Spraying contractors treat small, wet or steep fields where a tractor sinks or cannot turn. We make farm equipment, sell it through dealers, and want to offer them a crop-spraying quadcopter that carries 50 litres of mix.

Two people bring it to the field in a van or pickup, set it up without tools, and fly it all day. They refill it from a can or hose at the headland and change batteries at each stop. It stands in dust, spray drift and strong sun, and is rinsed with a hose every evening. Crops and weather differ, so the operator must be able to choose the drop size as well as the amount sprayed. An aborted flight may end in a hard landing with a full tank. Losing one battery, or one path of the throttle signal, must not stop a rotor.

| Need | Target or limit |
|---|---|
| Yearly volume | 250 |
| Payload | 50 L, 50 kg |
| Take-off mass, full | 130 kg at most |
| Mass to carry, empty, batteries out | 45 kg at most |
| Supply, to suit contractors' chargers | 68.4 V nominal |
| Power in a full hover | 16.2 kW |
| Peak thrust | at least 1.5 times the full weight |
| Hover with a full tank, a fifth of the charge left | at least 10 min |
| Ready to fly, over the blade tips | 3.3 m square at most |
| Packed for transport, length × width × height | 1.2 × 1.4 × 1.0 m at most |
| Spray output | at least 9 L/min |
| Fine spray | 100 µm or finer at 3.5 L/min |
| Swath | at least 5 m |
| Hard landing, full | twice the weight, no lasting bend |
| Air temperature | 0 to 50 °C |
| Battery change | under 1 min, no tools |

---

## What 50 litres asks of each rotor

I add up about 65 kg for the machine with its batteries, so it takes off at 115 kg. Each rotor then hovers at 115 × 9.81 / 4 = 282 N. The thrust reserve asks for 423 N; I size for 500 N, which takes about 30 N m.

Torque follows thrust, so a hover takes 30 × 282 / 500 = 17 N m. At an estimated 1,965 rpm that is 3.5 kW a rotor, or 16.2 kW from the batteries at 86 % efficiency.

Two 1.56 m propellers would fit side by side in 3.3 m. They need arms about 130 mm longer, which brings the folded length to about 1.19 m and leaves nothing of the 1.2 m. I take 54 inch (1,372 mm) folding blades, bought in balanced pairs. Rotor centres at ±778 mm leave about 184 mm between tips.

## Three choices that shape the machine

| Choice | Taken | Weighed against it | Why that loses |
|---|---|---|---|
| Batteries | one before and one behind the tank, 242 mm from its middle | both behind | balanced when full, it would be about 80 mm tail-heavy when empty; here the shift is about 13 mm |
| Arm fold | pins canted 19° | upright pins | both arms of a side lie at one height, so the outer must clear the inner's pod by 82 + 25 = 107 mm; with blades laid back that makes 1.42 m |
| Spray | a spinning disc under each rotor | pressure nozzles | from 1 to 2.5 L/min pressure rises 6.25 times, and drop size changes with it |

With canted pins the rear arms drop and the front arms rise over them. Folded, the rotor centres of one side lie 196 mm above and below the rails' mid-height.

## Getting 500 N through a joint that folds

At the fold, thrust gives 500 × 0.691 = 346 N m. About the canted pin that leaves 346 × sin 19° = 113 N m, plus 30 × cos 19° = 28 N m from the propeller: some 140 N m.

A pin and a latch would rattle under that. Instead, the spread arm lies in a half-shell tongue of the fork. A collar on an M56 × 2 thread wedges the tongue on the arm's socket with a 5° cone. The cone's middle is 43.5 mm along the arm from the pin, so it bears about 3.2 kN. A cone this slim locks itself, and the collar can draw up 2 mm more as it wears.

The arm is a 50 × 47 mm carbon tube. At the socket's mouth it carries 500 × 0.606 = 303 N m, or 113 MPa. An aluminium tube of that section would weigh 354 g against 227 g.

A wedge between two gussets turns the load into the rail. A steel sleeve through gussets and rail places the corner and takes its shear, an estimated 5.7 kN on each rail wall: 5,700 / (9.525 × 4.75) = 126 MPa. That is why the rail's top and bottom walls are 5 mm thick and its sides only 2.5 mm.

## Motor, bearings and heat

The motor drives the propeller directly: 45 rpm/V gives 0.21 N m/A, so 30 N m takes 142 A from a controller good for 200 A peak. It is rated at 19 N m. The rear rotors need about 18 N m when the machine leans 15°.

Two 6003 bearings, ordered with a seal on each side, carry the shaft. The upper one takes the thrust against a shoulder; the lower one slides, pushed up by a wave spring, so heat cannot jam the pair.

The speed controller sits in the rotor's wash. It sheds about 70 W through an estimated 1.4 W/K, a rise of 50 K. Its metal case can then burn a hand that folds the arm, so a slotted plastic guard stands about 4 mm off it, open below and toward the motor. The wash enters through its top; the cooling has to be tested with it.

## Liquid from tank to disc

The tank holds 52.7 L to the brim. Its floor falls 15° from both ends to the outlet. Two bought diaphragm pumps of 8 L/min feed a flow meter, and an 8 mm hose runs inside each arm.

A 76 mm disc throwing 2.5 L/min at 6,300 rpm needs 0.0417 kg/s × 660 rad/s × 0.038² m² = 0.04 N m, the rating of its motor. At 15,000 rpm the same torque throws 1 L/min. So disc speed sets the drop size, an estimated 170 to 70 µm, and the pumps set the amount; both are to be tested.

## Materials and processes at 250 a year

| Pieces | Material | Process, and what it asks |
|---|---|---|
| Rails, cross members | 6061-T6 | extruded or laser cut, welded; seats milled to 63 mm |
| Wedge, fork, socket, motor mount | 6061-T6; the fork 7075-T73 | sawn from extrusions, milled; one constant section each |
| Lock collars, motor and atomiser bodies | 6061-T6 | turned; shapes round about one axis |
| Blade hub, strap | 7075-T6 | milled; laser cut |
| Hinge pin | 420 stainless | turned, hardened, ground |
| Skids | 6061-T6 tube | bent as T4, then aged to T6; one radius |
| Pod shells, controller guards, arm holders, battery guides | PA6-GF30 | injection moulded, four a machine; draft, even walls |
| Tank | HDPE | rotationally moulded; large radii |
| Covers | ASA | vacuum formed; 3° draft |
| Electrics boxes | ASA | injection moulded |
| Trays, brackets | 5052-H32 | laser cut and bent |

Batteries, pumps, blades, arm tubes, radars and speed controllers are bought; the circuit boards are made to our own layout.

## Power and signals that survive one fault

Each battery feeds its own board, and each board feeds two rotors. Ties through one rail join the boards. If a battery drops out, 237 A comes from the other and half of it crosses the ties. At full thrust each 300 A socket carries 570 / 2 = 285 A if the batteries share evenly, which has to be measured.

Each speed controller has its own pulse line and follows a CAN bus if that fails. Leads and hose lie twisted in the arm, which gives 85 mm of slack for the fold. A rubber insert at the corner grips them clear of the metal.

The pilot's radio has a guarded stop button, and a key without which no rotor can start; whoever reaches among the blades carries the key. Lifting out both batteries isolates the machine.

## Assembly, and work in the field

Weld and coat the frame, then bolt on corners and gear. Lower the tank in; four nylon screws keep it down. Trays slide in loaded. Arms are built on the bench and pinned on before cables and hoses are drawn in. Blades go on after a test without them.

In service the strainer unscrews from below, an atomiser comes off with two set screws, and a damaged corner unbolts.

## Check against the brief

| Target | Verdict |
|---|---|
| 50 L, 50 kg | met: 52.7 L to the brim |
| Take-off 130 kg | met: about 115 kg |
| Carry 45 kg | met: about 39 kg, to be weighed |
| 68.4 V | met: 18 cells in series × 3.8 V |
| 16.2 kW | not shown: the estimate leaves no margin. To be measured on a thrust stand; if it is over, propeller or mass must change |
| Thrust 1.5 | met on paper: 2,000 / 1,128 = 1.77, or 1.77 / 1.05 = 1.69 when the rear rotors reach 500 N |
| Hover 10 min | 60 Ah / 237 A × 0.8 = 12 min; to be tested |
| 3.3 m square | met: 2.93 m |
| Packed size | met: about 1.06 × 1.23 × 0.89 m, of 1.2 × 1.4 × 1.0 m |
| 9 L/min | 10 L/min from the discs; to be tested |
| 100 µm at 3.5 L/min | estimated 70 µm at 4 L/min; to be tested |
| Swath 5 m | to be tested |
| Hard landing | 564 N a foot on average, about 640 N at the rear, gives at most 135 N m at the skid's bend: 124 MPa, where 6061-T6 yields at 240 MPa. Joints and welds to be worked out and tested |
| 0 to 50 °C | to be tested: controllers reach about 100 °C on the hottest day, and more under their guards. Their maker must give the limit; above it, fins or slots must grow |
| Battery change | no tools; time to be tested |
| Set-up without tools | collars are knurled for the hand; whether it can tighten and free their cones is to be tested |
| Dust, drift, sun, rinsing | to be tested; the tank's HDPE must be ordered UV-stabilised |
| 250 a year | processes chosen for it; tool prices to be asked |
| One battery or signal lost | missed for the signal: both throttle paths share one lead in each arm, so the CAN bus must get its own, and room for it in the rail and the hinge has to be worked out. A lost battery is provided for in the wiring; to be tested |

Weak spots, all still open:

- The fork's tongue may see 264 MPa in compression at full thrust, close to the yield of 6061-T6. The fork is therefore cut from 7075-T73, which yields at about 400 MPa (400 / 264 = 1.5). It needs a strain and fatigue test before release.
- The tank's middle lies 53 mm behind the rotor centre, so the rear rotors carry up to 5 % more than average. Their torque margin is thin, 18 of 19 N m: the motor's heat at that load has to be measured for 50 °C air. If it is too much, the tank must move forward or the motor grow.
- Lifting out a battery takes about 260 N, half of it from the locks. That strains a back at every stop, so a safe lift is missed: a lever must first prise it up past them. Where the lever pivots, and what it bears on, has to be worked out.
- The motors are vented, so rinsing relies on varnish, and on the seals of the 6003 bearings. If either fails a rinsing test, the windings must be potted or a splash guard put before the bearings.
- Arm feeds have no fuses, since a blown one would lose a rotor. A short loses it anyway and can start a fire, so protection against that is missed: each feed needs a fuse at its board, sized to ride out 142 A. Which fuse can also break the short circuit of a full battery, and where it fits on the board, has to be worked out.

The model that follows doesn't have the CAN bus's own leads, the battery lever or the fuses of the arm feeds; all three hold up its release.

design.py (build123d, millimetres) builds the pieces and their assembly, and ends with product, the parts list, where each made piece names the folder of its shop programs. Its other words: bodies: what moves as one, the first standing still; joins: how the copies of a body hold; joints: a tree, each at 0 in the pose drawn; stops: copies that meet at the end of a range; cables: drawn only; order: each copy with the way it comes from, and how far; show: about six seconds of the product at work; bends: pressed aside as the other moves; yearly: how many are made in a year; spec: the ratings, loads, sizes and flows of such a product; drives: what moves each axis; tools: tool points with their payload; balances: it walks, flies, swims or balances; tolerances: datums, sizes and fits that matter, by piece. Part 1 of 5:

FILE: design.py
"""A 50 litre crop-spraying quadcopter with folding arms, folding propellers and spinning-disc atomisers."""

import math
from bisect import bisect
from collections import defaultdict, namedtuple
from functools import cache

from build123d import *


UP, DOWN, FORE, AFT, LEFT, RIGHT = (0, 0, 1), (0, 0, -1), (1, 0, 0), (-1, 0, 0), (0, 1, 0), (0, -1, 0)
BOTH = (1, -1)
QUARTERS = [(x, y) for x in BOTH for y in BOTH]
ON = (Align.CENTER, Align.CENTER, Align.MIN)
PITCH = {3: 0.5, 4: 0.7, 5: 0.8, 6: 1, 8: 1.25, 10: 1.5}
TAP_DRILL = {3: 2.5, 4: 3.3, 5: 4.2, 6: 5, 8: 6.8, 10: 8.5}
CLEARANCE = {3: 3.4, 4: 4.5, 5: 5.5, 6: 6.6, 8: 8.4}
WASHERS = {4: (9, 4.3, 0.8), 5: (10, 5.3, 1), 6: (12, 6.4, 1.6), 10: (20, 10.5, 2)}
DRILL_POINT = 118

# d and depth: the drill and its depth at full diameter; tap and thread: the thread's size and length; ream: the finished size; sink: the countersink.
Hole = namedtuple("Hole", "at along d depth tap thread pitch ream sink", defaults=(0, 0, 0, 0, 0))
# A flange stands on the edge a to b of a sheet's base; its outline and holes are given along that edge and out from the end of the bend.
Flange = namedtuple("Flange", "a b angle outline")


def sin(degrees):
    return math.sin(math.radians(degrees))


def cos(degrees):
    return math.cos(math.radians(degrees))


def tan(degrees):
    return math.tan(math.radians(degrees))


def polar(radius, angle):
    return radius * cos(angle), radius * sin(angle)


def clear(size, at, along, depth, sink=0):
    return Hole(Vector(at), Vector(along), CLEARANCE[size], depth, sink=sink)


def tapped(size, at, along, thread, pitch=0):
    drill = size - pitch if pitch else TAP_DRILL[size]
    return Hole(Vector(at), Vector(along), drill, thread + 2 * (pitch or PITCH[size]), size, thread, pitch)


def drilled(d, at, along, depth, sink=0):
    return Hole(Vector(at), Vector(along), d, depth, sink=sink)


def reamed(d, at, along, depth):
    return Hole(Vector(at), Vector(along), round(d - 0.2, 1), depth + 1, ream=d)


def flange_plane(flange, thickness, radius):
    """The outer face of a flange: x along its edge, y out from the end of the bend, z into the sheet."""
    a, run = Vector(flange.a), (Vector(flange.b) - Vector(flange.a)).normalized()
    out = Vector(run.Y, -run.X)
    inward = Vector(UP) * cos(flange.angle) - out * sin(flange.angle)
    return Plane(a + (Vector(UP) - inward) * (radius + thickness), x_dir=-run, z_dir=inward).shift_origin(
        (a + Vector(flange.b)) / 2 + (Vector(UP) - inward) * (radius + thickness))


def wall(a, b, z, lean):
    """The face that stands on the line a to b at height z, looks to its right, and leans back by lean."""
    run = (Vector(b) - Vector(a)).normalized()
    return Plane((*a, z), z_dir=(run.Y * cos(lean), -run.X * cos(lean), sin(lean)))


def end_wall(x, z, lean):
    return wall((x, 0), (x, 1), z, lean)


def side_wall(y, z, lean):
    return wall((1, y), (0, y), z, lean)


def symmetric(half):
    """An outline that is mirrored about x, from the half that has y above zero."""
    return [*half, *((p[0], -p[1], *p[2:]) for p in reversed(half))]


# ---------------------------------------------------------------- Layout
ARM_Z = 547  # axes of the arms and middle of the rails
ARM_ANGLE = 48  # from the long axis
ARM_ROOT_X = 245  # where an arm's axis crosses the rail's outer face
WEDGE_REACH, FORK_LENGTH, ARM_LENGTH = 40, 66, 691  # rail to wedge face, to the fold, to the rotor
FOLD_ROLL, FOLD_ANGLE = 19, 130  # the hinges are canted: the rear arms fold downward, and then the front arms upward over them
TANK_X = -53
PACK_PITCH = 242  # from the tank's middle to each pack's
PACK_X = [TANK_X + s * PACK_PITCH for s in BOTH]

# ---------------------------------------------------------------- Frame
RAIL_LENGTH, RAIL_HEIGHT, RAIL_OUT = 820, 63.5, 186
RAIL_WIDTH, RAIL_WALL = 25.4, 2.5
RAIL_FLANGE, RAIL_CORNER = 5, 0.5  # the extrusion's top and bottom walls, on which the corners' sleeves bear
RAIL_IN, RAIL_Y = RAIL_OUT - RAIL_WIDTH, RAIL_OUT - RAIL_WIDTH / 2
RAIL_SEAT, RAIL_SEAT_X = 63, 195  # under the gussets the box section is milled to this height, from here to its end
WEDGE_HEIGHT, WEDGE_GAP = RAIL_SEAT + 0.1, 0.2  # a corner slides on freely, and its sleeve places it; the wedge's milled back stands clear of the rail
RAIL_WINDOW, WINDOW_LINER = (55, 35, 9), 1.5  # cable way into the wedge: length, height, corner; its rubber lining
RAIL_WINDOW_X = 252
PLATE = 4.76  # cross members and gussets
BAY_HALF = 60  # half the clear length of a pack's bay
CROSS_SCREWS = [(s * 50, 12) for s in BOTH]
CROSS_WINDOWS = [(0, 60), (98, 60), (-98, 60)]  # place and length
CROSS_WINDOW_HEIGHT = 28
KEEPER, KEEPER_Z = (12, 1.5, 16), -12  # nylon screws M12 x 1.5 that keep the tank in
KEEPERS = [(y, KEEPER_Z) for y, _ in CROSS_SCREWS]
CROSS_HOLES = [clear(5, (*p, PLATE), DOWN, 6, sink=11.3) for p in CROSS_SCREWS] + [tapped(KEEPER[0], (*p, PLATE), DOWN, PLATE + 4, KEEPER[1]) for p in KEEPERS]
GUSSET_Z = WEDGE_HEIGHT / 2 + PLATE
GUSSET_END, GUSSET_EDGE, GUSSET_IN = 406, 191, RAIL_IN + 0.5
CORNER_BOLT = (224, RAIL_OUT - 9.5)  # its sleeve stands one diameter in from the rail's outer face
ANTENNA_AT = (244, 174)
# Bolts through hollow sections clamp on sleeves of inch tube: outside, wall, and the hole that takes it
RAIL_SLEEVE, BRACE_SLEEVE = (9.525, 1.6, 9.6), (6.35, 0.9, 6.4)
SHEAR_SLEEVE = 2 * GUSSET_Z - 0.3  # at the corner bolt a steel sleeve runs on through both gussets, and takes the arm's 5.7 kN in shear

# The wedge: x runs out along the arm from its face, y toward the middle of the rail.
WEDGE_HALF = 36
WEDGE_BACK = [(WEDGE_GAP / sin(ARM_ANGLE) - WEDGE_REACH - y / tan(ARM_ANGLE), y) for y in (WEDGE_HALF - 2, -WEDGE_HALF)]
WEDGE_OUTLINE = [(0, -WEDGE_HALF), (0, WEDGE_HALF), (WEDGE_BACK[0][0], WEDGE_HALF), *WEDGE_BACK]
WEDGE_POCKET = [(-21, -17), (-21, 31), (-47, 31), (-47, 12)]
WEDGE_POCKET_CORNER = 5.5
CABLE_BORE = 30
# The harness turns from the rail into the arm through a second bore, square to the wedge's back and flush with the end of the lined window.
WEDGE_MOUTH, WEDGE_MOUTH_DEPTH, WEDGE_MOUTH_EDGE = 28, 21, 1
WEDGE_MOUTH_X = RAIL_WINDOW_X + (RAIL_WINDOW[0] - WEDGE_MOUTH) / 2
# A rubber insert between wedge and fork grips each lead clear of the metal, so that a fold draws only on the slack in the arm.
HARNESS_CLAMP = (33, 5)  # its collar
HARNESS_WAYS = {"plus": (0, 9), "minus": (0, -9), "hose": (7, 0), "signal": (-7, 0)}
MAIN_D, POWER_D, PHASE_D, LEAD_D, THIN_D = 8, 6.5, 5.5, 4, 3  # 6, 8 and 10 AWG in 200 C silicone; signal leads
FORK_SCREW_RADIUS, FORK_SCREW_ANGLES = 22.5, (45, 135, 225, 315)
GUSSET_SCREWS = [(-9, 28), (-55, 29), (-8, -26)]
WEDGE_FORK_HOLES = [tapped(6, (0, *polar(FORK_SCREW_RADIUS, a)), AFT, 12) for a in FORK_SCREW_ANGLES]
WEDGE_GUSSET_HOLES = [tapped(5, (*p, s * WEDGE_HEIGHT / 2), (0, 0, -s), 9) for s in BOTH for p in GUSSET_SCREWS]
GUSSET_DOWEL, GUSSET_DOWELS = (6, 12), [(-10, s * 11) for s in BOTH]  # their holes are reamed through gusset and wedge when these are screwed together
FORK_DOWEL, FORK_DOWEL_ANGLES = (4, 12), (0, 180)  # they clock the fork
WEDGE_DOWEL_HOLES = [reamed(GUSSET_DOWEL[0] - 0.02, (*p, s * WEDGE_HEIGHT / 2), (0, 0, -s), GUSSET_DOWEL[1] - PLATE) for s in BOTH for p in GUSSET_DOWELS]
WEDGE_CLOCK_HOLES = {s: [reamed(FORK_DOWEL[0] - 0.02, (0, *polar(FORK_SCREW_RADIUS, a + s * FOLD_ROLL)), AFT, FORK_DOWEL[1] / 2) for a in FORK_DOWEL_ANGLES] for s in BOTH}
WEDGE_PLACE = Pos(ARM_ROOT_X, RAIL_OUT) * Rot(0, 0, ARM_ANGLE) * Pos(WEDGE_REACH, 0)
WEDGE_BACK_PLANE = Plane((WEDGE_PLACE.inverse() * Pos(WEDGE_MOUTH_X, RAIL_OUT + WEDGE_GAP)).position, z_dir=polar(-1, 90 - ARM_ANGLE))

# ---------------------------------------------------------------- Landing gear
FOOT_D, FOOT_LENGTH, FOOT_X = 50, 74, 294
FOOT_GRIP = 0.6  # its bore is stretched by so much
FOOT_GROOVES, FOOT_GROOVE = (-15, 0, 15), (5, 5)  # places; width and depth
SKID_D, SKID_BEND, SKID_HALF, SKID_Y = 31.75, 63.5, 442, 281
SKID_WALL = 1.6
LEG_RAKE, LEG_SPLAY = 21, 13
SKID_PLACE = Pos(0, SKID_Y, FOOT_D / 2) * Rot(LEG_SPLAY, 0, 0)
LEG_START = Vector(SKID_HALF + SKID_BEND * cos(LEG_RAKE), 0, SKID_BEND * (1 + sin(LEG_RAKE)))
LEG_WAY = Vector(-sin(LEG_RAKE), 0, cos(LEG_RAKE))
LEG_FOOT = (SKID_PLACE * Pos(LEG_START)).position
LEG_UP = LEG_WAY.rotate(Axis.X, LEG_SPLAY)
LEG_LENGTH = (ARM_Z - GUSSET_Z - LEG_FOOT.Z) / LEG_UP.Z  # to the underside of the gusset
LEG_TOP = LEG_FOOT + LEG_UP * LEG_LENGTH
LEG_TILT = LEG_UP.get_angle(Vector(UP))
LEG_HEADING = math.degrees(math.atan2(-LEG_UP.Y, -LEG_UP.X))
LEG_SOCKET_D, LEG_SOCKET_HEAD, LEG_SOCKET_LENGTH, LEG_PIN_DROP = 41, 26, 60, 45
LEG_SOCKET_BORE = [(SKID_D + 2.2, -LEG_SOCKET_LENGTH), (SKID_D + 0.2, 1 - LEG_SOCKET_LENGTH), (SKID_D + 0.2, -LEG_SOCKET_HEAD)]
LEG_SOCKET_BLANK = [(LEG_SOCKET_D - 2, -LEG_SOCKET_LENGTH), (LEG_SOCKET_D, 1 - LEG_SOCKET_LENGTH), (LEG_SOCKET_D, 11)]
LEG_BOLT_SHIFT, LEG_BOLT_HALF = 3, 13
LEG_BOLTS = [(LEG_TOP.X + LEG_BOLT_SHIFT * cos(LEG_HEADING) + s * LEG_BOLT_HALF, LEG_TOP.Y + LEG_BOLT_SHIFT * sin(LEG_HEADING)) for s in BOTH]
LEG_MITRE = Plane.XY.rotated((0, LEG_TILT, 0))
# One socket serves all four corners: each uses one of its two pairs of holes.
LEG_SOCKET_HOLES = [tapped(6, LEG_MITRE.from_local_coords(Vector(LEG_BOLT_SHIFT, 0) + polar(s * LEG_BOLT_HALF, hand * LEG_HEADING)), -LEG_MITRE.z_dir, 14)
                    for hand in BOTH for s in BOTH]
LEG_PIN_HOLE = clear(5, (0, LEG_SOCKET_D / 2, -LEG_PIN_DROP), RIGHT, LEG_SOCKET_D + 1)
BRACE_D, BRACE_WALL = 19.05, 1.5
LEG_CLAMP_Z, LEG_CLAMP_BAND, LEG_CLAMP_REACH = 328, (22, 1.5), 29  # clamps carry the braces, so that the legs have no hole where they bend most
BRACE_FLAT, BRACE_END = 42, 14  # length pressed flat; from the bolt to the end
LEG_CLAMP_AT = LEG_FOOT + LEG_UP * ((LEG_CLAMP_Z - LEG_FOOT.Z) / LEG_UP.Z)
BRACE_OUT = Vector(LEG_UP.Z, 0, -LEG_UP.X).normalized()
BRACE_IN = BRACE_OUT.cross(LEG_UP)
BRACE_AT = LEG_CLAMP_AT + BRACE_IN * LEG_CLAMP_REACH
BRACE_HALF = round(BRACE_AT.Y) + BRACE_END
RADAR_BOLT_Y = 62
BRACE_HOLES = [clear(5, (0, s * BRACE_AT.Y, BRACE_WALL), DOWN, 4) for s in BOTH] + [drilled(BRACE_SLEEVE[2], (0, s * RADAR_BOLT_Y, BRACE_D / 2), DOWN, BRACE_D + 1) for s in BOTH]


def across_leg(at, way, d):
    """A bolt hole through the leg, in the skid's own coordinates, for both ends of the skid."""
    at, way = (SKID_PLACE.inverse() * Pos(at - way * SKID_D / 2)).position, way.rotate(Axis.X, -LEG_SPLAY)
    return [drilled(d, (s * at.X, at.Y, at.Z), (s * way.X, way.Y, way.Z), SKID_D + 1) for s in BOTH]


SKID_HOLES = across_leg(LEG_TOP - LEG_UP * LEG_PIN_DROP, Vector(polar(1, LEG_HEADING + 90)), CLEARANCE[5])

# ---------------------------------------------------------------- Arm holders and pack guides
TUBE_D, TUBE_BORE = 50, 47
HINGE_OFFSET = 44  # from the arm's axis to the hinge pin
HOLDER_X, HOLDER_WIDTH, HOLDER_BASE = 58, 18, (41, 4)  # place; width of the blade; length and thickness of the base
HOLDER_SCREWS = [(sx * 15, sz * 22) for sx in BOTH for sz in BOTH]
HOLDER_WALL, HOLDER_CLIP = 2.4, 37.4  # outer radius of the clip
HOLDER_CHORDS, HOLDER_RIBS = (130, 285), (0.27, 0.5, 0.72)  # where its two edges meet the clip; the places of its ribs along them
LINER_IN, LINER_OUT, LINER_WIDTH = 27, 33, 12
LINER_WRAP, CLIP_WRAP = 118, 113  # to each side; the rubber lips leave a mouth of 48 for the tube, which slants and is 52 high there
HOLDER_MOUTH = 13  # the folding arm arrives at this slope
FOLD_PLACE = WEDGE_PLACE * Pos(FORK_LENGTH, 0) * Rot(FOLD_ROLL, 0, 0) * Pos(0, HINGE_OFFSET) * Rot(0, 0, FOLD_ANGLE) * Pos(0, -HINGE_OFFSET)
FOLDED_AT = Plane.YZ.offset(-HOLDER_X).intersect(FOLD_PLACE.x_axis)  # each arm lies in the farther holder
CLIP_AT = Vector(FOLDED_AT.Y - RAIL_OUT, FOLDED_AT.Z) + polar(LINER_IN - TUBE_D / 2 - 1, HOLDER_MOUTH)
GUIDE_WIDTH, GUIDE_SPAN, GUIDE_CORNER, GUIDE_EDGE = 44, (-30, 44), 5, 2  # the pack sits on the tops of its two guides
GUIDE_DEPTH, GUIDE_WALL, GUIDE_SCREWS = 25, 2.5, (-13, 13)
GUIDE_LEAD, GUIDE_DRAFT, GUIDE_PLAY = (8, 25), 1, 0.6  # length and slope of the lead-in
GUIDE_WELL, GUIDE_BOSS, BLEND = 9.4, 14.4, 1.5  # round each screw; the radius in a moulding's inside corners
# A spring plunger M10 in each guide snaps into a dimple in the pack: together they hold it down with about 130 N, besides its weight.
LOCK_Z, LOCK_THREAD, LOCK_PIN, LOCK_STROKE = 27, (10, 22), 4.5, 3
LOCK_SLEEVE, LOCK_ROOM = 6.8, (-19, -5)  # the pin's rear, which takes the spring, and the ends of its bore
LOCK_RIB, LOCK_CORE = 1.5, (8.3, 7.7)  # the rib ties its boss to the wall
LOCK_HOLE = tapped(LOCK_THREAD[0], (0, LOCK_Z, 0), UP, GUIDE_DEPTH + 3)
TRAY_SCREWS_X = {1: (312, 392), -1: (-382, -400)}
RIVET_NUT_D, RIVET_NUT_HEAD, RIVET_NUT_LENGTH, RIVET_NUT_THREAD = 6, 7, 8, 4.5  # M4 with a small countersunk head, as set

RAIL_SLEEVE_HOLES = [drilled(RAIL_SLEEVE[2], (s * x, y - RAIL_Y, RAIL_SEAT / 2), DOWN, RAIL_SEAT + 1) for x, y in (CORNER_BOLT, *LEG_BOLTS) for s in BOTH]
RAIL_ANTENNA_HOLE = drilled(6.6, (ANTENNA_AT[0], ANTENNA_AT[1] - RAIL_Y, RAIL_SEAT / 2), DOWN, RAIL_SEAT + 1)
RAIL_OUTER_HOLES = [drilled(RIVET_NUT_D, (s * HOLDER_X + x, RAIL_WIDTH / 2, z), RIGHT, RAIL_WALL + 1, RIVET_NUT_HEAD) for s in BOTH for x, z in HOLDER_SCREWS]
RAIL_INNER_HOLES = [drilled(RIVET_NUT_D, (x, -RAIL_WIDTH / 2, 0), LEFT, RAIL_WALL + 1, RIVET_NUT_HEAD)
                    for x in (*(x + u for x in PACK_X for u in GUIDE_SCREWS), *TRAY_SCREWS_X[1], *TRAY_SCREWS_X[-1])]
GUSSET_HOLES = [tapped(10, (*ANTENNA_AT, PLATE), DOWN, PLATE + 3, pitch=1), drilled(RAIL_SLEEVE[2], (*CORNER_BOLT, PLATE), DOWN, PLATE + 1),
                *(reamed(GUSSET_DOWEL[0] - 0.02, (WEDGE_PLACE * Pos(*p, PLATE)).position, DOWN, PLATE + 2) for p in GUSSET_DOWELS)]
SEAT_PAD = (280, 22, 5)  # under the tank's shoulders, and beside its belly
COVER_SEAL = (40, 11, 10)  # rubber block under each side of a cover

# ---------------------------------------------------------------- Arm hinge: x runs out along the arm from the fold, y toward the pin, z along the pin
JOINT_D, JOINT_GAP = 66, 0.5
FORK_BORE, FORK_FLOOR = 57, 6
CABLE_CHAMFER = 0.8  # where the harness slides as the arm folds
TONGUE_LENGTH = 49
TONGUE_EDGE = (-JOINT_GAP, 0), (TONGUE_LENGTH, -14)  # it falls away toward the tip
TONGUE_ROOT = 24  # the radius in which that edge runs into the barrel's end face
CONE_X, CONE_D, CONE_ANGLE = 38, 62.6, 5  # the cone locks itself
TONGUE_TIP_D = CONE_D - 2 * (TONGUE_LENGTH - CONE_X) * tan(CONE_ANGLE)
TONGUE_PROFILE = [(TONGUE_TIP_D - 1, TONGUE_LENGTH), (TONGUE_TIP_D + tan(CONE_ANGLE), TONGUE_LENGTH - 0.5), (CONE_D + 4 * tan(CONE_ANGLE), CONE_X - 2), (JOINT_D, CONE_X - 4)]
LUG_RADIUS, LUG_HEEL, KNUCKLE_HEEL = 10, (-22, 38), (26, 32)  # round end; where the fork's lugs and the socket's knuckle end
LUG_CHIN = (2.8, 26)  # the cutter that rounds a lug stops so many degrees short of the barrel, and leaves a flat
LUG_INNER, LUG_OUTER, KNUCKLE_HALF, KNUCKLE_BLEND = 19.1, 29, 18, 8
LUG_BLENDS, HEEL_BLEND = (3.5, 8), 6.35  # radii between a lug and the barrel: along its inner and its outer side, and behind its heel
FLANK_STOCK, FLANK_FOOT = 0.5, 33.5  # lugs and knuckle are extruded thicker, and their flanks milled down to here: the arm has 0.2 of end play
HINGE_PIN_D, HINGE_PIN_PLAY = 10, 0.04
HINGE_BUSH = (12, 18, 10)  # outside, flange, length
HINGE_PIN_RELIEF = 1  # width of the round groove under its head, for the quench and the grinding wheel
CLIP_GROOVE = (8, 1.05)  # DIN 6799 size 8
HINGE_PIN_PROFILE = [(9, -LUG_OUTER - 4), (HINGE_PIN_D - HINGE_PIN_PLAY, -LUG_OUTER - 3.5), (HINGE_PIN_D - HINGE_PIN_PLAY, LUG_OUTER), (14, LUG_OUTER), (14, LUG_OUTER + 2.5), (13, LUG_OUTER + 3)]
CLIP_Z = -LUG_OUTER - 0.2 - CLIP_GROOVE[1]
# The fork is drilled for both hands of roll.
FORK_FLOOR_HOLES = [clear(6, (-FORK_LENGTH, *polar(FORK_SCREW_RADIUS, a + s * FOLD_ROLL)), FORE, FORK_FLOOR + 1) for s in BOTH for a in FORK_SCREW_ANGLES]
FORK_FLOOR_HOLES += [reamed(FORK_DOWEL[0] + 0.02, (-FORK_LENGTH, *polar(FORK_SCREW_RADIUS, a)), FORE, FORK_FLOOR + 2) for a in FORK_DOWEL_ANGLES]
FORK_PIN_HOLE = reamed(HINGE_PIN_D, (0, HINGE_OFFSET, LUG_OUTER), DOWN, 2 * LUG_OUTER + 0.5)
SOCKET_HEAD_D, SOCKET_D, SOCKET_LENGTH = 56.4, FORK_BORE - 0.08, 85  # only its turned land lies in the tongue
TUBE_START, SOCKET_THROAT, TUBE_SEAT = 6, 45, TUBE_D + 0.1
TUBE_BOLT_X, LAND_X = 20, KNUCKLE_HEEL[0] + 1
ARM_THREAD, ARM_THREAD_X, THREAD_RELIEF = (56, 2), 68, (53.2, 3.15)  # M56 x 2
SOCKET_OUTSIDE = [(ARM_THREAD[0] - 2.6, SOCKET_LENGTH), (ARM_THREAD[0], SOCKET_LENGTH - 1.3), (ARM_THREAD[0], ARM_THREAD_X - THREAD_RELIEF[1]),
                  (SOCKET_D, ARM_THREAD_X - THREAD_RELIEF[1] - 1), (SOCKET_D, KNUCKLE_HEEL[0])]
SOCKET_INSIDE = [(TUBE_SEAT + 1, SOCKET_LENGTH), (TUBE_SEAT, SOCKET_LENGTH - 0.5), (TUBE_SEAT, TUBE_START), (SOCKET_THROAT, TUBE_START)]
SOCKET_PIN_HOLE = reamed(HINGE_BUSH[0], (0, HINGE_OFFSET, KNUCKLE_HALF), DOWN, 2 * KNUCKLE_HALF + 1)
SOCKET_BOLT_HOLES = [clear(5, (TUBE_BOLT_X, 0, s * SOCKET_HEAD_D / 2), (0, 0, -s), 8) for s in BOTH]
# The lock collar runs on the socket's land, and can draw up 2 more as the cone wears. An O-ring in its lip drags on the tube, and keeps spray out of the thread.
NUT_BAND, NUT_END = (69, 67, 83), (57, 94)  # diameter and ends of the knurled band; diameter and place of the end face
NUT_PILOT, NUT_THREAD_END, NUT_RELIEF = (FORK_BORE, TONGUE_LENGTH + 2), 81, (56.6, 6)
NUT_LIP, NUT_RING, NUT_GROOVE = TUBE_D + 0.6, 2, (53.3, 2.65)
NUT_LIP_X = NUT_THREAD_END + NUT_RELIEF[1]
NUT_RING_X = (NUT_LIP_X + NUT_END[1]) / 2 - 0.5
NUT_FRONT = [(JOINT_D - 0.8, CONE_X), (JOINT_D, CONE_X + 0.4), (JOINT_D, NUT_BAND[1] - 2), (NUT_BAND[0], NUT_BAND[1]), (NUT_BAND[0], NUT_BAND[2])]
NUT_BACK = [NUT_END, (NUT_END[0] + 2, NUT_END[1] - 1), (NUT_END[0] + 2, NUT_END[1] - 4), (NUT_BAND[0] - 6, NUT_END[1] - 5), (NUT_BAND[0] - 1.5, NUT_BAND[2] + 3), NUT_FRONT[-1]]
NUT_CONE = [(CONE_D, CONE_X), (CONE_D - 2 * (NUT_PILOT[1] - CONE_X) * tan(CONE_ANGLE), NUT_PILOT[1]), NUT_PILOT, (NUT_PILOT[0], ARM_THREAD_X)]
NUT_SPANNER_HOLES = [drilled(5, (sum(NUT_BAND[1:]) / 2, *polar(NUT_BAND[0] / 2, a)), (0, *polar(-1, a)), 2.5) for a in range(0, 360, 90)]
NUT_FREE, NUT_OFF = (360 * travel / ARM_THREAD[1] for travel in (NUT_PILOT[1] - CONE_X, SOCKET_LENGTH - ARM_THREAD_X))  # it frees the tongue; it leaves its thread

# ---------------------------------------------------------------- Motor mount and pod: the origin is where the rotor's axis meets the arm's
CLAMP_X, MOUNT_HALF, CLAMP_TOP, CLAMP_CORNER = (-112, -46), 29, 30, 19
EAR_HALF, EAR_BOTTOM, EAR_SCREW_Z, EAR_SCREWS_X, SLIT = 9, -39, -34, (-100, -58), 3.175  # the heads lie 0.75 under the clamp
DECK_X, DECK_Z, DECK_CORNER, DECK_HOLE = (-70, 32), (28, 38), 8, 29
PILOT_D, PILOT_TOP = 34.94, 41.5  # locates the motor and carries its wave spring
MOTOR_SCREWS = [(sx * 22, sy * 22) for sx in BOTH for sy in BOTH]
POSTS, POST_LENGTH = [(sx * 8.5, sy * 19) for sx in BOTH for sy in BOTH], 80
ESC_SCREWS, LOCK_X = [(-100, s * 22.5) for s in BOTH], -79
MOUNT_DECK_HOLES = [clear(5, (*p, DECK_Z[1]), DOWN, 11) for p in MOTOR_SCREWS] + [tapped(4, (*p, DECK_Z[1]), DOWN, 12) for p in POSTS]
MOUNT_ESC_HOLES = [tapped(4, (*p, CLAMP_TOP), DOWN, 8) for p in ESC_SCREWS]
MOUNT_EAR_HOLES = [clear(5, (x, EAR_HALF, EAR_SCREW_Z), RIGHT, EAR_HALF - SLIT / 2) for x in EAR_SCREWS_X]
MOUNT_SIDE_HOLES = [tapped(5, (x, -SLIT / 2, EAR_SCREW_Z), RIGHT, EAR_HALF + 0.5) for x in EAR_SCREWS_X] + [tapped(5, (LOCK_X, MOUNT_HALF, 0), RIGHT, 7)]
TUBE_LENGTH = ARM_LENGTH + CLAMP_X[1] - TUBE_START
TUBE_WEEP, TUBE_WEEP_X = 5.1, -162  # a cross hole drains the tube
POD_WALL, POD_SEAM, POD_TOP, POD_BOTTOM = 2.2, 27, 49, -42
POD_SECTIONS = [(POD_SEAM, 82), (8, 81.3), (POD_BOTTOM, 68)]  # height and radius about the rotor
POD_RIM_RADIUS, POD_OPENING, POD_BLEND = 71, 60, 24
POD_TAPER, POD_BACK = (72, 22), -80  # over this length the plan narrows by so much; its back face
POD_TAIL, POD_TAIL_HALF, POD_TAIL_CORNER, POD_TAIL_CUT = -127, 52, 7, 13  # the end of the bowl, under the speed controller, and its cut corners
POD_EDGE = POD_WALL + BLEND
HOOD_NOTCH = [(44, POD_SEAM, 0), (42, 44.5, 3)]  # in its back, for the mount and the controller's leads
BOSS = (58, 31, DECK_Z[0] - POST_LENGTH - POD_WALL)  # length, width and underside of the boss that carries the nozzle
POD_SLOPE = math.degrees(math.asin(POD_TAPER[1] / POD_TAPER[0]))
POD_SCREW_AT, POD_SCREW_Z = 14, 19  # along the flat of the side
POD_LEAN = (POD_SECTIONS[0][1] - POD_SECTIONS[1][1]) / (POD_SEAM - POD_SECTIONS[1][0])
POD_SIDES = [Plane(Vector(*polar(POD_SECTIONS[0][1] - POD_LEAN * (POD_SEAM - POD_SCREW_Z), s * (90 + POD_SLOPE)), POD_SCREW_Z) + polar(POD_SCREW_AT, s * (180 + POD_SLOPE)),
                   z_dir=(*polar(1, s * (90 + POD_SLOPE)), -POD_LEAN)) for s in BOTH]
POD_CHINE = ((40, 53), (-80, 32), 42)  # the flat under each flank: its line on the floor, and its lean
LIGHT_Z, LIGHT_D, LIGHT_LENS, LIGHT_LENGTH = -13, 19, (26, 2.5), 14
LIGHT_LEAN = (POD_SECTIONS[1][1] - POD_SECTIONS[2][1]) / (POD_SECTIONS[1][0] - POD_BOTTOM)
LIGHT_PLANE = Plane((POD_SECTIONS[2][1] + LIGHT_LEAN * (LIGHT_Z - POD_BOTTOM), 0, LIGHT_Z), z_dir=(1, 0, -LIGHT_LEAN))
BOWL_HOLES = [*(drilled(3.2, p.origin + p.z_dir * 0.5, -p.z_dir, 4) for p in POD_SIDES), drilled(LIGHT_D, LIGHT_PLANE.origin, -LIGHT_PLANE.z_dir, 4)]
HOOD_HOLES = [drilled(2.3, p.origin - p.z_dir * POD_WALL, -p.z_dir, 8) for p in POD_SIDES]
ESC_X, ESC_Z, ESC_SEAT = (POD_TAIL, POD_BACK - 0.5), (POD_SEAM + 0.5, 67), CLAMP_TOP + 14
ESC_SEAM_Z, ESC_EDGE = 38, 5  # its closed case shuts the bowl's tail; the joint of its lid, and the chamfer round its top
ESC_STEP, ESC_GROOVES = (34, 64, 4), (3, 7)  # the raised middle of its top: length, width, height; the count and pitch of its grooves
ESC_PANEL, ESC_PANEL_Z, ESC_RECESS = (33, 11), (33, 62), (54, 15, 2)  # on its inboard face: half width and how far it stands out; the sunk field in it
# Sunk fins face the motor's bell, which fans them. With the case, 270 cm2 pass 1 W/K and the mount takes 0.4 more: a rise of 50 K at the 70 W of a full hover, and more under the guard.
FIN_SLOTS, FIN_PITCH, FIN_SLOT, FIN_Z = 17, 4.5, (10, 3), (46, 61)
# A guard keeps hands off the hot case; the rotor's wash enters through the slots in its top and leaves below.
GUARD_X, GUARD_HALVES, GUARD_Z, GUARD_CORNER = (-81, -115, -145), (59, 38), (29, 77), 6  # front, cut corner and back; half widths there; lower edge and top
GUARD_SCREWS, GUARD_SEAT, GUARD_BOSS = [(-104, s * 40) for s in BOTH], ESC_Z[1] + 3, (12, 8.6)  # the heads lie sunk in wells; diameters of boss and well
GUARD_SLOTS, GUARD_SIDE_SLOT = (48, 6, 9, 7), (26, 5, 51.5)  # length, width, pitch and count; length, width and place of one more over each side
DRAIN_D, DRAINS, STANDPIPE = 4, [(0, s * 23) for s in BOTH], (20.6, 8)  # water leaves the bowl beside the stem, and a collar keeps it out of the stem

# ---------------------------------------------------------------- Motor
BELL_D, CAN_Z = 139, (51, 93)
CAN_BORE, MAGNET_BORE, STATOR_D, STATOR_Z, STATOR_BORE = 135, 129, 128, (56, 83), 48
STATOR_TEETH, MAGNETS = 36, 42
TOOTH_WIDTH, TOOTH_SHOE = 5, (1.5, 8.5)  # the shoe's depth and width
MAGNET_SEAT, MAGNET_GAP = 134, (1.5, 2)  # the can is thicker behind the magnets, whose flux it carries; depth and width of the gaps between them
STATOR_SEAT = STATOR_BORE - 0.04  # a slip fit, keyed and set with retaining compound, which leaves the bearing bore its size
BEARING, BEARING_RACE = (17, 35, 10), 22.8  # 6003
# The upper bearing is bonded against its shoulder and takes the thrust. The lower one slides: a wave spring on the pilot preloads both with 90 N,
# over the 0.4 by which the stack scatters, and an O-ring keeps its outer ring from creeping in the warm bore.
BEARING_BORE, WAVE_SPRING = BEARING[1] + 0.02, (34.5, 29, 2)  # outside, bore, and its height, pressed from 4.1
BEARINGS_Z = (PILOT_TOP + WAVE_SPRING[2], 80)
CREEP_RING, CREEP_GROOVE, CREEP_Z = 1.5, (37.4, 2), BEARINGS_Z[0] + BEARING[2] / 2
BASE_TOP = BEARINGS_Z[1] + BEARING[2] + 2
BASE_OUTSIDE = [(43, BASE_TOP), (44, BASE_TOP - 0.5), (44, 86), (STATOR_SEAT, 84), (STATOR_SEAT, STATOR_Z[0]), (56, STATOR_Z[0]), (56, 47), (75, 47), (76, 46.5), (76, DECK_Z[1])]
BASE_INSIDE = [(BEARING_BORE + 1, DECK_Z[1]), (BEARING_BORE, DECK_Z[1] + 0.5), (BEARING_BORE, BASE_TOP - 2), (31, BASE_TOP - 2), (31, BASE_TOP)]
BASE_HOLES = [tapped(5, (*p, DECK_Z[1]), UP, 11) for p in MOTOR_SCREWS]
KEY_PIN, KEY_ANGLE, KEY_PINS_Z = (4, 6, 2), 30, (63, 70, 77)  # diameter, length, and how far they stand into the stator's keyway
KEY_HOLES = [drilled(KEY_PIN[0] - 0.03, (*polar(STATOR_BORE / 2, KEY_ANGLE), z), polar(-1, KEY_ANGLE), KEY_PIN[1] - KEY_PIN[2]) for z in KEY_PINS_Z]
CAP_CEILING, CAP_TOP, CAP_BOSS = 97.5, 109, 56
CAP_SPIGOT, CAP_BORE = (CAN_BORE - 0.15, 124, 84), 16.98  # outside, inside, lower end
CAP_OUTSIDE = [(CAP_BOSS - 1, CAP_TOP), (CAP_BOSS, CAP_TOP - 0.5), (CAP_BOSS, 101), (112, 101), (BELL_D - 3, 98), (BELL_D, 96), (BELL_D, CAN_Z[1])]
CAP_UNDERSIDE = [(CAP_SPIGOT[0] - 1, CAP_SPIGOT[2]), (CAP_SPIGOT[0], CAP_SPIGOT[2] + 0.5), (CAP_SPIGOT[0], CAN_Z[1]), (BELL_D, CAN_Z[1])]
CAP_INSIDE = [(CAP_SPIGOT[1], CAP_SPIGOT[2]), (CAP_SPIGOT[1], 94), (108, CAP_CEILING), (CAP_BORE + 1, CAP_CEILING), (CAP_BORE, CAP_CEILING + 0.5), (CAP_BORE, CAP_TOP)]
VENTS, VENT_RADIUS, VENT_SIZE = 16, 58, (17, 6.5)
CAN_INSIDE = [(CAN_BORE, CAN_Z[1]), (CAN_BORE, CAP_SPIGOT[2] - 0.5), (MAGNET_SEAT, STATOR_Z[1]), (MAGNET_SEAT, CAN_Z[0])]
CAN_SCREWS, CAN_SCREW_Z = 8, 88.5
CAN_SCREW_WAYS = [Vector(polar(1, k * 360 / CAN_SCREWS)) for k in range(CAN_SCREWS)]
CAN_HOLES = [clear(3, way * BELL_D / 2 + (0, 0, CAN_SCREW_Z), -way, 3) for way in CAN_SCREW_WAYS]
CAP_RIM_HOLES = [tapped(3, way * CAN_BORE / 2 + (0, 0, CAN_SCREW_Z), -way, 7) for way in CAN_SCREW_WAYS]
HUB_SCREWS = [(sx * 12, sy * 11) for sx in BOTH for sy in BOTH]
CAP_HUB_HOLES = [tapped(5, (y, x, CAP_TOP), DOWN, 13.5) for x, y in HUB_SCREWS]
SHAFT_D, SHAFT_HEAD, SHAFT_END = 17.01, (21.96, 3), BEARINGS_Z[0] + 0.5
SHAFT_PROFILE = [(16, SHAFT_END), (SHAFT_D, SHAFT_END + 1), (SHAFT_D, CAP_TOP), (SHAFT_HEAD[0], CAP_TOP), (SHAFT_HEAD[0], CAP_TOP + SHAFT_HEAD[1] - 0.5), (21, CAP_TOP + SHAFT_HEAD[1])]
SHAFT_HOLE = tapped(10, (0, 0, SHAFT_END), UP, 17)
BEARING_GAP = BEARINGS_Z[1] - BEARINGS_Z[0] - BEARING[2]
# Outside, bore and length; the outer spacer is bonded behind the upper bearing, and stands clear of the lower
INNER_SPACER, OUTER_SPACER, CAP_SPACER = (22, 17.1, BEARING_GAP), (34.95, 31, BEARING_GAP - 0.5), (22, 17.1, CAP_CEILING - BASE_TOP + 2)

# ---------------------------------------------------------------- Propeller
PIVOT_X, EYE_D, EYE_THICK, SHANK_HALF = 42, 34, 12, 16
HUB_BAR, HUB_BLOCK, HUB_SEAT, HUB_RECESS = 8, 16, 10.5, (22, 3.3)  # heights; the recess takes the shaft's head
BLADE_RANGE, BLADE_FOLDED, BLADES_ASIDE = 100, 85, 12
HUB_STOP = PIVOT_X - (SHANK_HALF - EYE_D / 2 * cos(BLADE_RANGE)) / sin(BLADE_RANGE)
HUB_HOLES = [clear(5, (*p, HUB_SEAT), DOWN, HUB_SEAT + 1) for p in HUB_SCREWS] + [tapped(8, (s * PIVOT_X, 0, HUB_BAR), DOWN, HUB_BAR + 3) for s in BOTH]
HUB_COUNTERBORE = 9.5
BLADE_WASHER, THRUST_WASHER = (32, 12.1, 1), (26, 12, 1)
DISC_SPRING = (25, 12.2, 0.7, 1)  # DIN 2093 C 25, pressed from 1.6 to 1 high: 580 N, for 1.9 N m of friction
BLADE_BUSH = (11.9, 8.2, BLADE_WASHER[2] + EYE_THICK + THRUST_WASHER[2] + DISC_SPRING[3])
STRAP_END, STRAP_WAIST, STRAP_PLATE, STRAP_SLOT = 30, 16, 3.42, (44, 6)
# Along the span from the pivot: leading edge y and z, trailing edge y and z, thickness, and how far the section is still the oval of the shank.
# Carbon-epoxy skins of 1 mm on a foam core, 9 % thick: GJ is about 55 N m2, which puts flutter above 5000 rpm.
BLADE_ROWS = [(0, -SHANK_HALF, 0, SHANK_HALF, 0, 11.5, 1), (22, -SHANK_HALF, 0, SHANK_HALF, 0, 11.5, 1), (42, -22, 1.5, 28, -6.5, 10, 0.6), (63, -28, 3, 49, -15, 9, 0.2),
              (88, -32, 5, 63, -19, 9, 0), (120, -33, 5, 64, -20, 9, 0), (220, -33, 5, 57, -17, 8.5, 0), (340, -31, 3, 46, -13, 7.5, 0), (460, -29, -2, 36, -11, 6, 0),
              (520, -24, -5, 32, -12, 5.2, 0), (570, -17, -9, 30, -15, 4.3, 0), (610, -3, -14, 30, -19, 3.2, 0), (630, 10, -19, 31, -23, 2.3, 0), (644, 23, -23, 33, -25, 1.5, 0)]
BLADE_STATIONS = [0, 7, 14, 22, 31, 41, 52, 64, 78, 94, 113, 136, 164, 198, 240, 290, 340, 390, 440, 485, 522, 552, 577, 597, 613, 626, 636, 644]
BLADE_CAMBER, BLADE_EDGE = 0.045, 0.9
EYE_PROFILE = [(0, -EYE_THICK / 2), (EYE_D - 0.3, -EYE_THICK / 2), (EYE_D, 0), (EYE_D - 0.3, EYE_THICK / 2), (0, EYE_THICK / 2)]
EYE_BORE = 12.1

# ---------------------------------------------------------------- Atomiser
STEM_D, STEM_FLANGE, STEM_END = 21, (56, 6), -143
STEM_BORE, STEM_SPIGOT, STEM_SEAT = 14, (17.95, 10), 18  # the head is pushed on with its hose and lead already fitted
STEM_TIP = STEM_END - STEM_SPIGOT[1]
STEM_PROFILE = [(STEM_SPIGOT[0] - 1, STEM_TIP), (STEM_SPIGOT[0], STEM_TIP + 0.5), (STEM_SPIGOT[0], STEM_END), (STEM_D, STEM_END), (STEM_D, BOSS[2] - STEM_FLANGE[1] - 3),
                (STEM_D + 6, BOSS[2] - STEM_FLANGE[1]), (STEM_FLANGE[0] - 2, BOSS[2] - STEM_FLANGE[1]), (STEM_FLANGE[0], BOSS[2] - STEM_FLANGE[1] + 1), (STEM_FLANGE[0], BOSS[2])]
STEM_GROOVE, STEM_GROOVE_Z = (16.6, 4.15), STEM_END - 6  # for the head's two set screws
STEM_NECK, STEM_NECK_ROUND, STEM_NECK_Z = 17.5, 8, STEM_END + 4.5
STEM_HOLES = [clear(4, (*p, BOSS[2]), DOWN, STEM_FLANGE[1] + 1) for p in POSTS] + [drilled(DRAIN_D, (*p, BOSS[2]), DOWN, STEM_FLANGE[1] + 1) for p in DRAINS]
HEAD_SEAM, HEAD_BORE, HEAD_FLOOR = -170, 24.1, (-201, -205)
CONE_PROFILE = [(22, STEM_END), (44, -164), (44, HEAD_SEAM)]
CONE_PILOT = [(HEAD_BORE - 1.1, HEAD_SEAM - 2), (HEAD_BORE - 0.1, HEAD_SEAM - 1.5), (HEAD_BORE - 0.1, HEAD_SEAM), (44, HEAD_SEAM)]
CONE_FLOOR, VALVE_X, LEAD_X, FEED_X, FEED_Z, FEED_D = STEM_END - 11, 2.5, -4.5, 15.5, -166.7, 3.3
CONE_HOLES = [Hole(Vector(VALVE_X, 0, CONE_FLOOR), Vector(DOWN), TAP_DRILL[5], CONE_FLOOR - FEED_Z + 1.8, 5, 7), drilled(4, (LEAD_X, 0, CONE_FLOOR), DOWN, 19),
              Hole(Vector(22, 0, FEED_Z), Vector(AFT), FEED_D, 22 - VALVE_X, 4, 5.5), drilled(FEED_D, (FEED_X, 0, HEAD_SEAM), UP, FEED_Z - HEAD_SEAM)]
CONE_SCREW_HOLES = [tapped(3, (0, s * FEED_X, HEAD_SEAM), UP, 6.5) for s in BOTH]
CONE_LOCK_HOLES = [Hole(Vector(0, s * 15, STEM_GROOVE_Z), Vector(0, -s, 0), TAP_DRILL[4], 9, 4, 8) for s in BOTH]
HEAD_FLANGE, HEAD_FLANGE_TOP = 68, -202
HEAD_OUTSIDE = [(37, HEAD_SEAM), (38, HEAD_SEAM - 0.5), (38, -198), (46, HEAD_FLANGE_TOP), (HEAD_FLANGE - 1, HEAD_FLANGE_TOP), (HEAD_FLANGE, HEAD_FLANGE_TOP - 0.5), (HEAD_FLANGE, HEAD_FLOOR[1])]
HEAD_UNDERSIDE = [(8, HEAD_FLOOR[1]), (8, HEAD_FLOOR[0])]
SHROUD_OUTSIDE = [(HEAD_FLANGE, HEAD_FLOOR[1]), (80, -209), (84, -212), (84, -216)]
SHROUD_INSIDE = [(80, -216), (80, -213), (76, -210.5), (48, -210.5), (48, HEAD_FLOOR[1])]
SHROUD_SCREWS = [polar(30, 45 + 90 * k) for k in range(4)]
HEAD_FLANGE_HOLES = [clear(3, (*p, HEAD_FLANGE_TOP), DOWN, 4) for p in SHROUD_SCREWS]
SHROUD_HOLES = [tapped(3, (*p, HEAD_FLOOR[1]), DOWN, 7) for p in SHROUD_SCREWS]
HEAD_INSIDE = [(HEAD_BORE + 0.6, HEAD_SEAM), (HEAD_BORE, HEAD_SEAM - 0.3), (HEAD_BORE, HEAD_FLOOR[0]), (8, HEAD_FLOOR[0])]
HEAD_LONG_HOLES = [clear(3, (*p, HEAD_SEAM), DOWN, HEAD_SEAM - HEAD_FLOOR[1] + 1) for p in ((FEED_X, 0), (0, FEED_X), (0, -FEED_X))]  # the feed and two screws
SPINNER_SCREWS = [(s * 8, 0) for s in BOTH]
HEAD_MOTOR_HOLES = [clear(3, (*p, HEAD_FLOOR[1]), UP, 4.5) for p in SPINNER_SCREWS]
HEAD_WEEP = drilled(3, (-HEAD_OUTSIDE[1][0] / 2, 0, HEAD_SEAM - 3.5), FORE, 8)  # drains the room over the motor
FEED_SEAL = (5.3, 0.78)  # seat of the 3 x 1 O-ring
DISC_D, DISC_PLANE, DISC_Z, DISC_VANES = 76, -223, (-212.5, -225), 24
# The disc is moulded on a knurled steel hub that stands out at both ends, so that the nut clamps only metal against the shaft's shoulder.
DISC_HUB, DISC_HUB_D, DISC_HUB_GROOVE, DISC_BOSS = (DISC_Z[0] + 0.5, DISC_Z[1] - 0.5), 7, (6, 2), 11.5
SPINNER_SHAFT, SPINNER_END, SPINNER_FLAT, DISC_PLAY = 6, 4, 1.5, 0.03

# ---------------------------------------------------------------- Tank: the origin is in its middle, at the underside of the shoulder
TANK_Z = ARM_Z + RAIL_HEIGHT / 2 + SEAT_PAD[2]
TANK_WALL, TANK_EDGE, BELLY_EDGE = 3, 12, 18
SHOULDER = (179, 197, 95, 146)  # half length, half width, start of the roof, top; 52.7 litres to the brim
SHOULDER_CORNER, ROOF_LEANS = (26, 42), (40, 32, 23)  # end, corner and side
TANK_BOSS = (18, 9, 8)  # spin-welded on the whole wall, round a blind M5 insert: diameter, height, thread
TANK_TICKS, TICK, TICK_X = (46, 83, 123), (16, 2, 0.6), 30  # the levels of 40, 45 and 50 litres
BELLY_HALF, BELLY_WIDTH, BELLY_CORNER, BELLY_BOTTOM = 174.5, 156, (18, 20), -352  # 2.7 clear of each cross member
# A groove across each end takes the keepers' tips, which are screwed in to suit the moulding; the weight stays on the pads.
KEEPER_FLOOR, KEEPER_LEDGE = PACK_PITCH - BAY_HALF - KEEPER[2], ARM_Z + KEEPER_Z - KEEPER[0] / 2 - 0.3 - TANK_Z
SUMP_HALF, FLOOR_SLOPE, CHINE_Z, CHINE_SLOPES = 35, 15, -320, (5, 21)
SCOOP_ROWS, SCOOP_HALF, SCOOP_START, SCOOP_DEPTH = (-220, -106), 22, 62, 6
NECK, NECK_TOP = (144, 264, 30), 165
FILL_OPENING, SIEVE_DEPTH = (116, 236, 18), 40  # the sieve hangs clear above the level of 50 litres
PUMP_PLANES = [Plane((s * SUMP_HALF, 0, BELLY_BOTTOM), x_dir=(s * cos(FLOOR_SLOPE), 0, sin(FLOOR_SLOPE)), z_dir=(-s * sin(FLOOR_SLOPE), 0, cos(FLOOR_SLOPE))) for s in BOTH]
PUMP_SCREWS = [(x, s * 32) for x in (50, 100) for s in BOTH]
PUMP_AXIS, PUMP_PORTS = Axis((0, 0, -29), FORE), [(21, 35, -41), (21, 35, -17)]  # inlet and outlet
SUCTION_D, HOSE_D = 10, 8  # polyurethane tube in push-in ports
OUTLET_BALL, OUTLET_BALL_Z, OUTLET_STUB, OUTLET_BORE = 16, -42, 11.5, 7.5
OUTLET_REACH, PORT_D, PORT_DEPTH = 20, 14, 8  # its one port looks away to the far side
BRANCH_PITCH, BRANCH_LENGTH = 15, 36  # a plug-in Y in the first pump's inlet feeds the second
METER_Z, METER_SCREWS = -250, (-34, 34)
# The outlet is a screw cap on a welded neck, and carries the strainer: that comes out from below, and draws from under the level of the floor.
OUTLET_NECK, OUTLET_CAP, STRAINER_THREAD = (32, 2, 24, 14), (40, 17), (16, 1.5, 8)  # thread, pitch, bore, length; diameter, underside
TANK_DRAIN, TANK_DRAIN_CAP, TANK_DRAIN_AT = (22, 1.5, 14, 20), (28, 23), (0, 54)  # likewise; it empties the tank, with the suction hose pushed aside
WELD_FLANGE = 3
STRAINER_D, STRAINER_HEIGHT = 22, 50
LEVEL_AT, LEVEL_PRISM = (22, 40), 12  # the switch reads dry while 20 mm still cover the strainer's foot
TANK_BOSSES = [Plane(plane.from_local_coords(p), z_dir=-plane.z_dir) for plane in PUMP_PLANES for p in PUMP_SCREWS]
METER_BAY = (46, 13, BELLY_WIDTH - TANK_BOSS[1])  # half length, half height and floor of the recess that lets its bosses pass the rail
TANK_BOSSES += [Plane((x, METER_BAY[2], METER_Z), z_dir=LEFT) for x in METER_SCREWS]
ROOF_SIDE = side_wall(SHOULDER[1], SHOULDER[2], ROOF_LEANS[2])
# Outlet, drain and level switch
TANK_PORTS = [drilled(d, (*at, BELLY_BOTTOM), UP, 5) for d, at in ((OUTLET_NECK[2], (0, 0)), (TANK_DRAIN[2], TANK_DRAIN_AT), (12, LEVEL_AT))]

# ---------------------------------------------------------------- Lid: the origin is on top of the neck
COLLAR, COLLAR_SKIRT, COLLAR_TOP = (150, 270, 33), -5, 3
LID, LID_Z, LID_WALL, LID_EDGE = (160, 280, 38), (4, 17), 2.5, 7
LID_SEAL, LID_SEAL_WIDTH, LID_SEAL_THICK, LID_GROOVE_Z, LID_RIB_Z = (146, 266, 31), 9, 5, 2, 5.3  # foam, squeezed by a third
LID_PIN = (3, 40)
LID_HINGE, LID_HINGES_Y, EAR_THICK, EAR_RADIUS = (-86, LID_Z[0]), (-70, 70), 3.5, 4.5
COLLAR_EAR_Y, LID_EAR_Y = 18, 14.2
CATCH_PIVOT, CATCH_HALF, LID_TAB = (88, -0.5), 15.9, (88.8, 8)
CATCH_BEAD, BEAD_X = 0.5, (87.2, 88.6)  # the hook snaps over this ridge on the lid's tab
LID_RANGE, CATCH_RANGE, CATCH_OPEN = 191.5, 124.3, 80
LID_PRESSED = -0.25  # the lid dips into its seal as the hook passes the ridge
COLLAR_EARS = [(*LID_HINGE, y + s * COLLAR_EAR_Y, s) for y in LID_HINGES_Y for s in BOTH] + [(*CATCH_PIVOT, s * COLLAR_EAR_Y, s) for s in BOTH]
COLLAR_HOLES = [drilled(2.95, (x, y + s * 2.5, z), (0, -s, 0), 5.5) for x, z, y, s in COLLAR_EARS]
LID_HOLES = [drilled(3.2, (LID_HINGE[0], y + s * (LID_EAR_Y + 2.5), LID_HINGE[1]), (0, -s, 0), 5.5) for y in LID_HINGES_Y for s in BOTH]
VENT_HOLE = drilled(6, (0, 100, LID_Z[1]), DOWN, LID_WALL + 1)  # 52 above the level of 50 litres

# ---------------------------------------------------------------- Packs: the origin is in the middle of the bay, level with the arms; x runs toward the contacts
PACK, PACK_Z, PACK_FOOT = (114, 278), (-186, 39), (30, 3)  # the case of the cells
PACK_TOP, PACK_TOP_Z, PACK_TOP_EDGE = (116, 286), 86, 3  # the wider case of its electronics
PACK_SOLE_Z, PACK_SEAM = -179, 1
GROOVE_FLOOR, GROOVE_TOP_DEPTH, GROOVE_MOUTH = RAIL_IN - GUIDE_DEPTH - GUIDE_PLAY, 1.5, (3, 7)  # its mouth flares by so much over this height
DIMPLE = 7.4
PACK_CAP, PACK_DECK, PACK_CAP_EDGE = (114, 276), 94, 6
PACK_BUMPER, PACK_BUMPER_Y, PACK_BUMPER_TOP, PACK_BUMPER_LEAN = 37, 119, 105, 45  # a raised block across each end of the cap
PACK_PAD, PACK_CAP_SCREWS = (88, 1.5), (101, 258)  # a pad on each block: its length, and how far it stands out
PACK_HEAD, PACK_HEAD_Z, PACK_HEAD_CORNER, PACK_HEAD_STEP = (107, 68), (72, PACK_DECK), 10, (80, 3)
PACK_PANEL, PACK_PANEL_X, PACK_PANEL_TOP, PACK_LAMPS = (34, 92), 84, 101, 4  # on the head, with the button and the lamps of the charge
HANDLE_X, HANDLE_WIDTH, HANDLE_THICK = 19, 22, 6
HANDLE_HALVES, HANDLE_TOP, HANDLE_EAR = (100, 56), 125, (14, 4)  # at its feet and its top; diameter and thickness of the ears that hold it
BAY_END = BAY_HALF + PLATE
PACK_SOCKET = (44, 62, 2)  # length, half width, underside
SOCKET_TOP, PACK_BLADE = PACK_HEAD_Z[0] - 2, ((BAY_END + 18, BAY_END + 26), 45, 22)  # the socket carries no weight
SOCKET_FLOAT, SOCKET_FUNNEL = 1.5, 3  # its contacts float by so much each way, and are not drawn

# ---------------------------------------------------------------- Covers and trays: the origin is on the outer cross member, level with the tray's underside; x runs outward
TRAY_Z, SHEET, BEND_RADIUS = 534, 1.9, 1.9
END_PLACES = {s: Pos(TANK_X + s * (PACK_PITCH + BAY_END), 0, TRAY_Z) * Rot(0, 0, 90 - 90 * s) for s in BOTH}
RAIL_END = {s: RAIL_LENGTH / 2 - abs(END_PLACES[s].position.X) for s in BOTH}
COVER_WALL, COVER_DRAFT, COVER_EDGE, COVER_GAP = 2.2, 3, 8, 6
COVER_SWELL = 0.5  # the screws draw each end panel down on the formed wall, whose thickness scatters; it is drawn so much off the wall
COVER_SILL = ARM_Z + GUSSET_Z + COVER_SEAL[2] - TRAY_Z  # where a cover is cut away over the rail
NOSE_START, NOSE_BOTTOM = 50, 2
NOSE_PLAN = [(277, 84, 180), (261, 148, 70), (176, 195, 70)]  # the corners of its plan, and their radii
NOSE_SECTION = [(46, 144, 12), (54, 136, 8), (88, 128, 12), (97, 118, 8), (226, 78, 0)]  # ridge, ledge and shoulder: half width, height, radius
NOSE_BREAK, NOSE_SLOPE, NOSE_BEND = 172, 30, 36  # where the bonnet starts to fall, its slope, and the radius between
NOSE_ROOF = 1.07  # the sheet meets the bonnet first, and stays so much thicker there than on the sides
TAIL_START, TAIL_BOTTOM, TAIL_TOP, TAIL_EDGE = 2, -4, 97, 11
TAIL_PLAN = [(156, 96, 110), (137, 146, 110), (102, 186, 45)]
TAIL_NOTCH = (48, 74, 14)  # length, half width, corner
COVER_BLANK = (-25, -30)  # a cover is formed so far past its open end and its lower edge, and trimmed
COVER_ENDS = {1: end_wall(NOSE_PLAN[0][0], 0, COVER_DRAFT), -1: end_wall(TAIL_PLAN[0][0], 0, COVER_DRAFT)}
PANEL, PANEL_Z, PANEL_SCREWS = (80, 46, 2.28), 32, [(sy * 26, sz * 13) for sy in BOTH for sz in BOTH]
PANEL_PLANES = {s: Plane(p.origin + Vector(-tan(COVER_DRAFT), 0, 1) * PANEL_Z, x_dir=LEFT, z_dir=p.z_dir) for s, p in COVER_ENDS.items()}
COVER_HOLES = {s: [clear(4, plane.from_local_coords(p), -plane.z_dir, 4) for p in PANEL_SCREWS] for s, plane in PANEL_PLANES.items()}
TRAY_START, TRAY_HALF, TRAY_SIDE_HEIGHT = 7, RAIL_IN - SHEET - BEND_RADIUS, 20
TRAY_TIP = {s: p.origin.X - (COVER_WALL + (SHEET + BEND_RADIUS) * (1 + sin(COVER_DRAFT))) / cos(COVER_DRAFT) for s, p in COVER_ENDS.items()}
TRAY_TONGUE = (36, 50)  # half width and height of the end flange
TRAY_NECK = 124  # beyond the rails the tray narrows, and the hoses drop past it
TRAY_CORNERS = {1: [(TRAY_TIP[1], 70, 4), (263, TRAY_NECK, 8)], -1: [(TRAY_TIP[-1], 88, 4), (140, TRAY_NECK, 8)]}
TRAY_OUTLINES = {s: symmetric([*corners, (RAIL_END[s], TRAY_NECK, 6), (RAIL_END[s], TRAY_HALF, 0), (TRAY_START, TRAY_HALF, 0)]) for s, corners in TRAY_CORNERS.items()}


def tab(half, height):
    return [(-half, 0), (half, 0), (half, height, 5), (-half, height, 5)]


TRAY_FLANGES = {s: [Flange((RAIL_END[s], TRAY_HALF), (TRAY_START, TRAY_HALF), 90, tab((RAIL_END[s] - TRAY_START) / 2, TRAY_SIDE_HEIGHT)),
                    Flange((TRAY_START, -TRAY_HALF), (RAIL_END[s], -TRAY_HALF), 90, tab((RAIL_END[s] - TRAY_START) / 2, TRAY_SIDE_HEIGHT)),
                    Flange((TRAY_TIP[s], -TRAY_TONGUE[0]), (TRAY_TIP[s], TRAY_TONGUE[0]), 90 + COVER_DRAFT, tab(*TRAY_TONGUE))] for s in BOTH}
TRAY_SIDE_HOLES = {s: [clear(4, (abs(x - END_PLACES[s].position.X), sy * (RAIL_IN - SHEET), ARM_Z - TRAY_Z), (0, sy, 0), 3) for x in TRAY_SCREWS_X[s] for sy in BOTH] for s in BOTH}
CLINCH_HOLE = 5.4  # for an M4 self-clinching nut
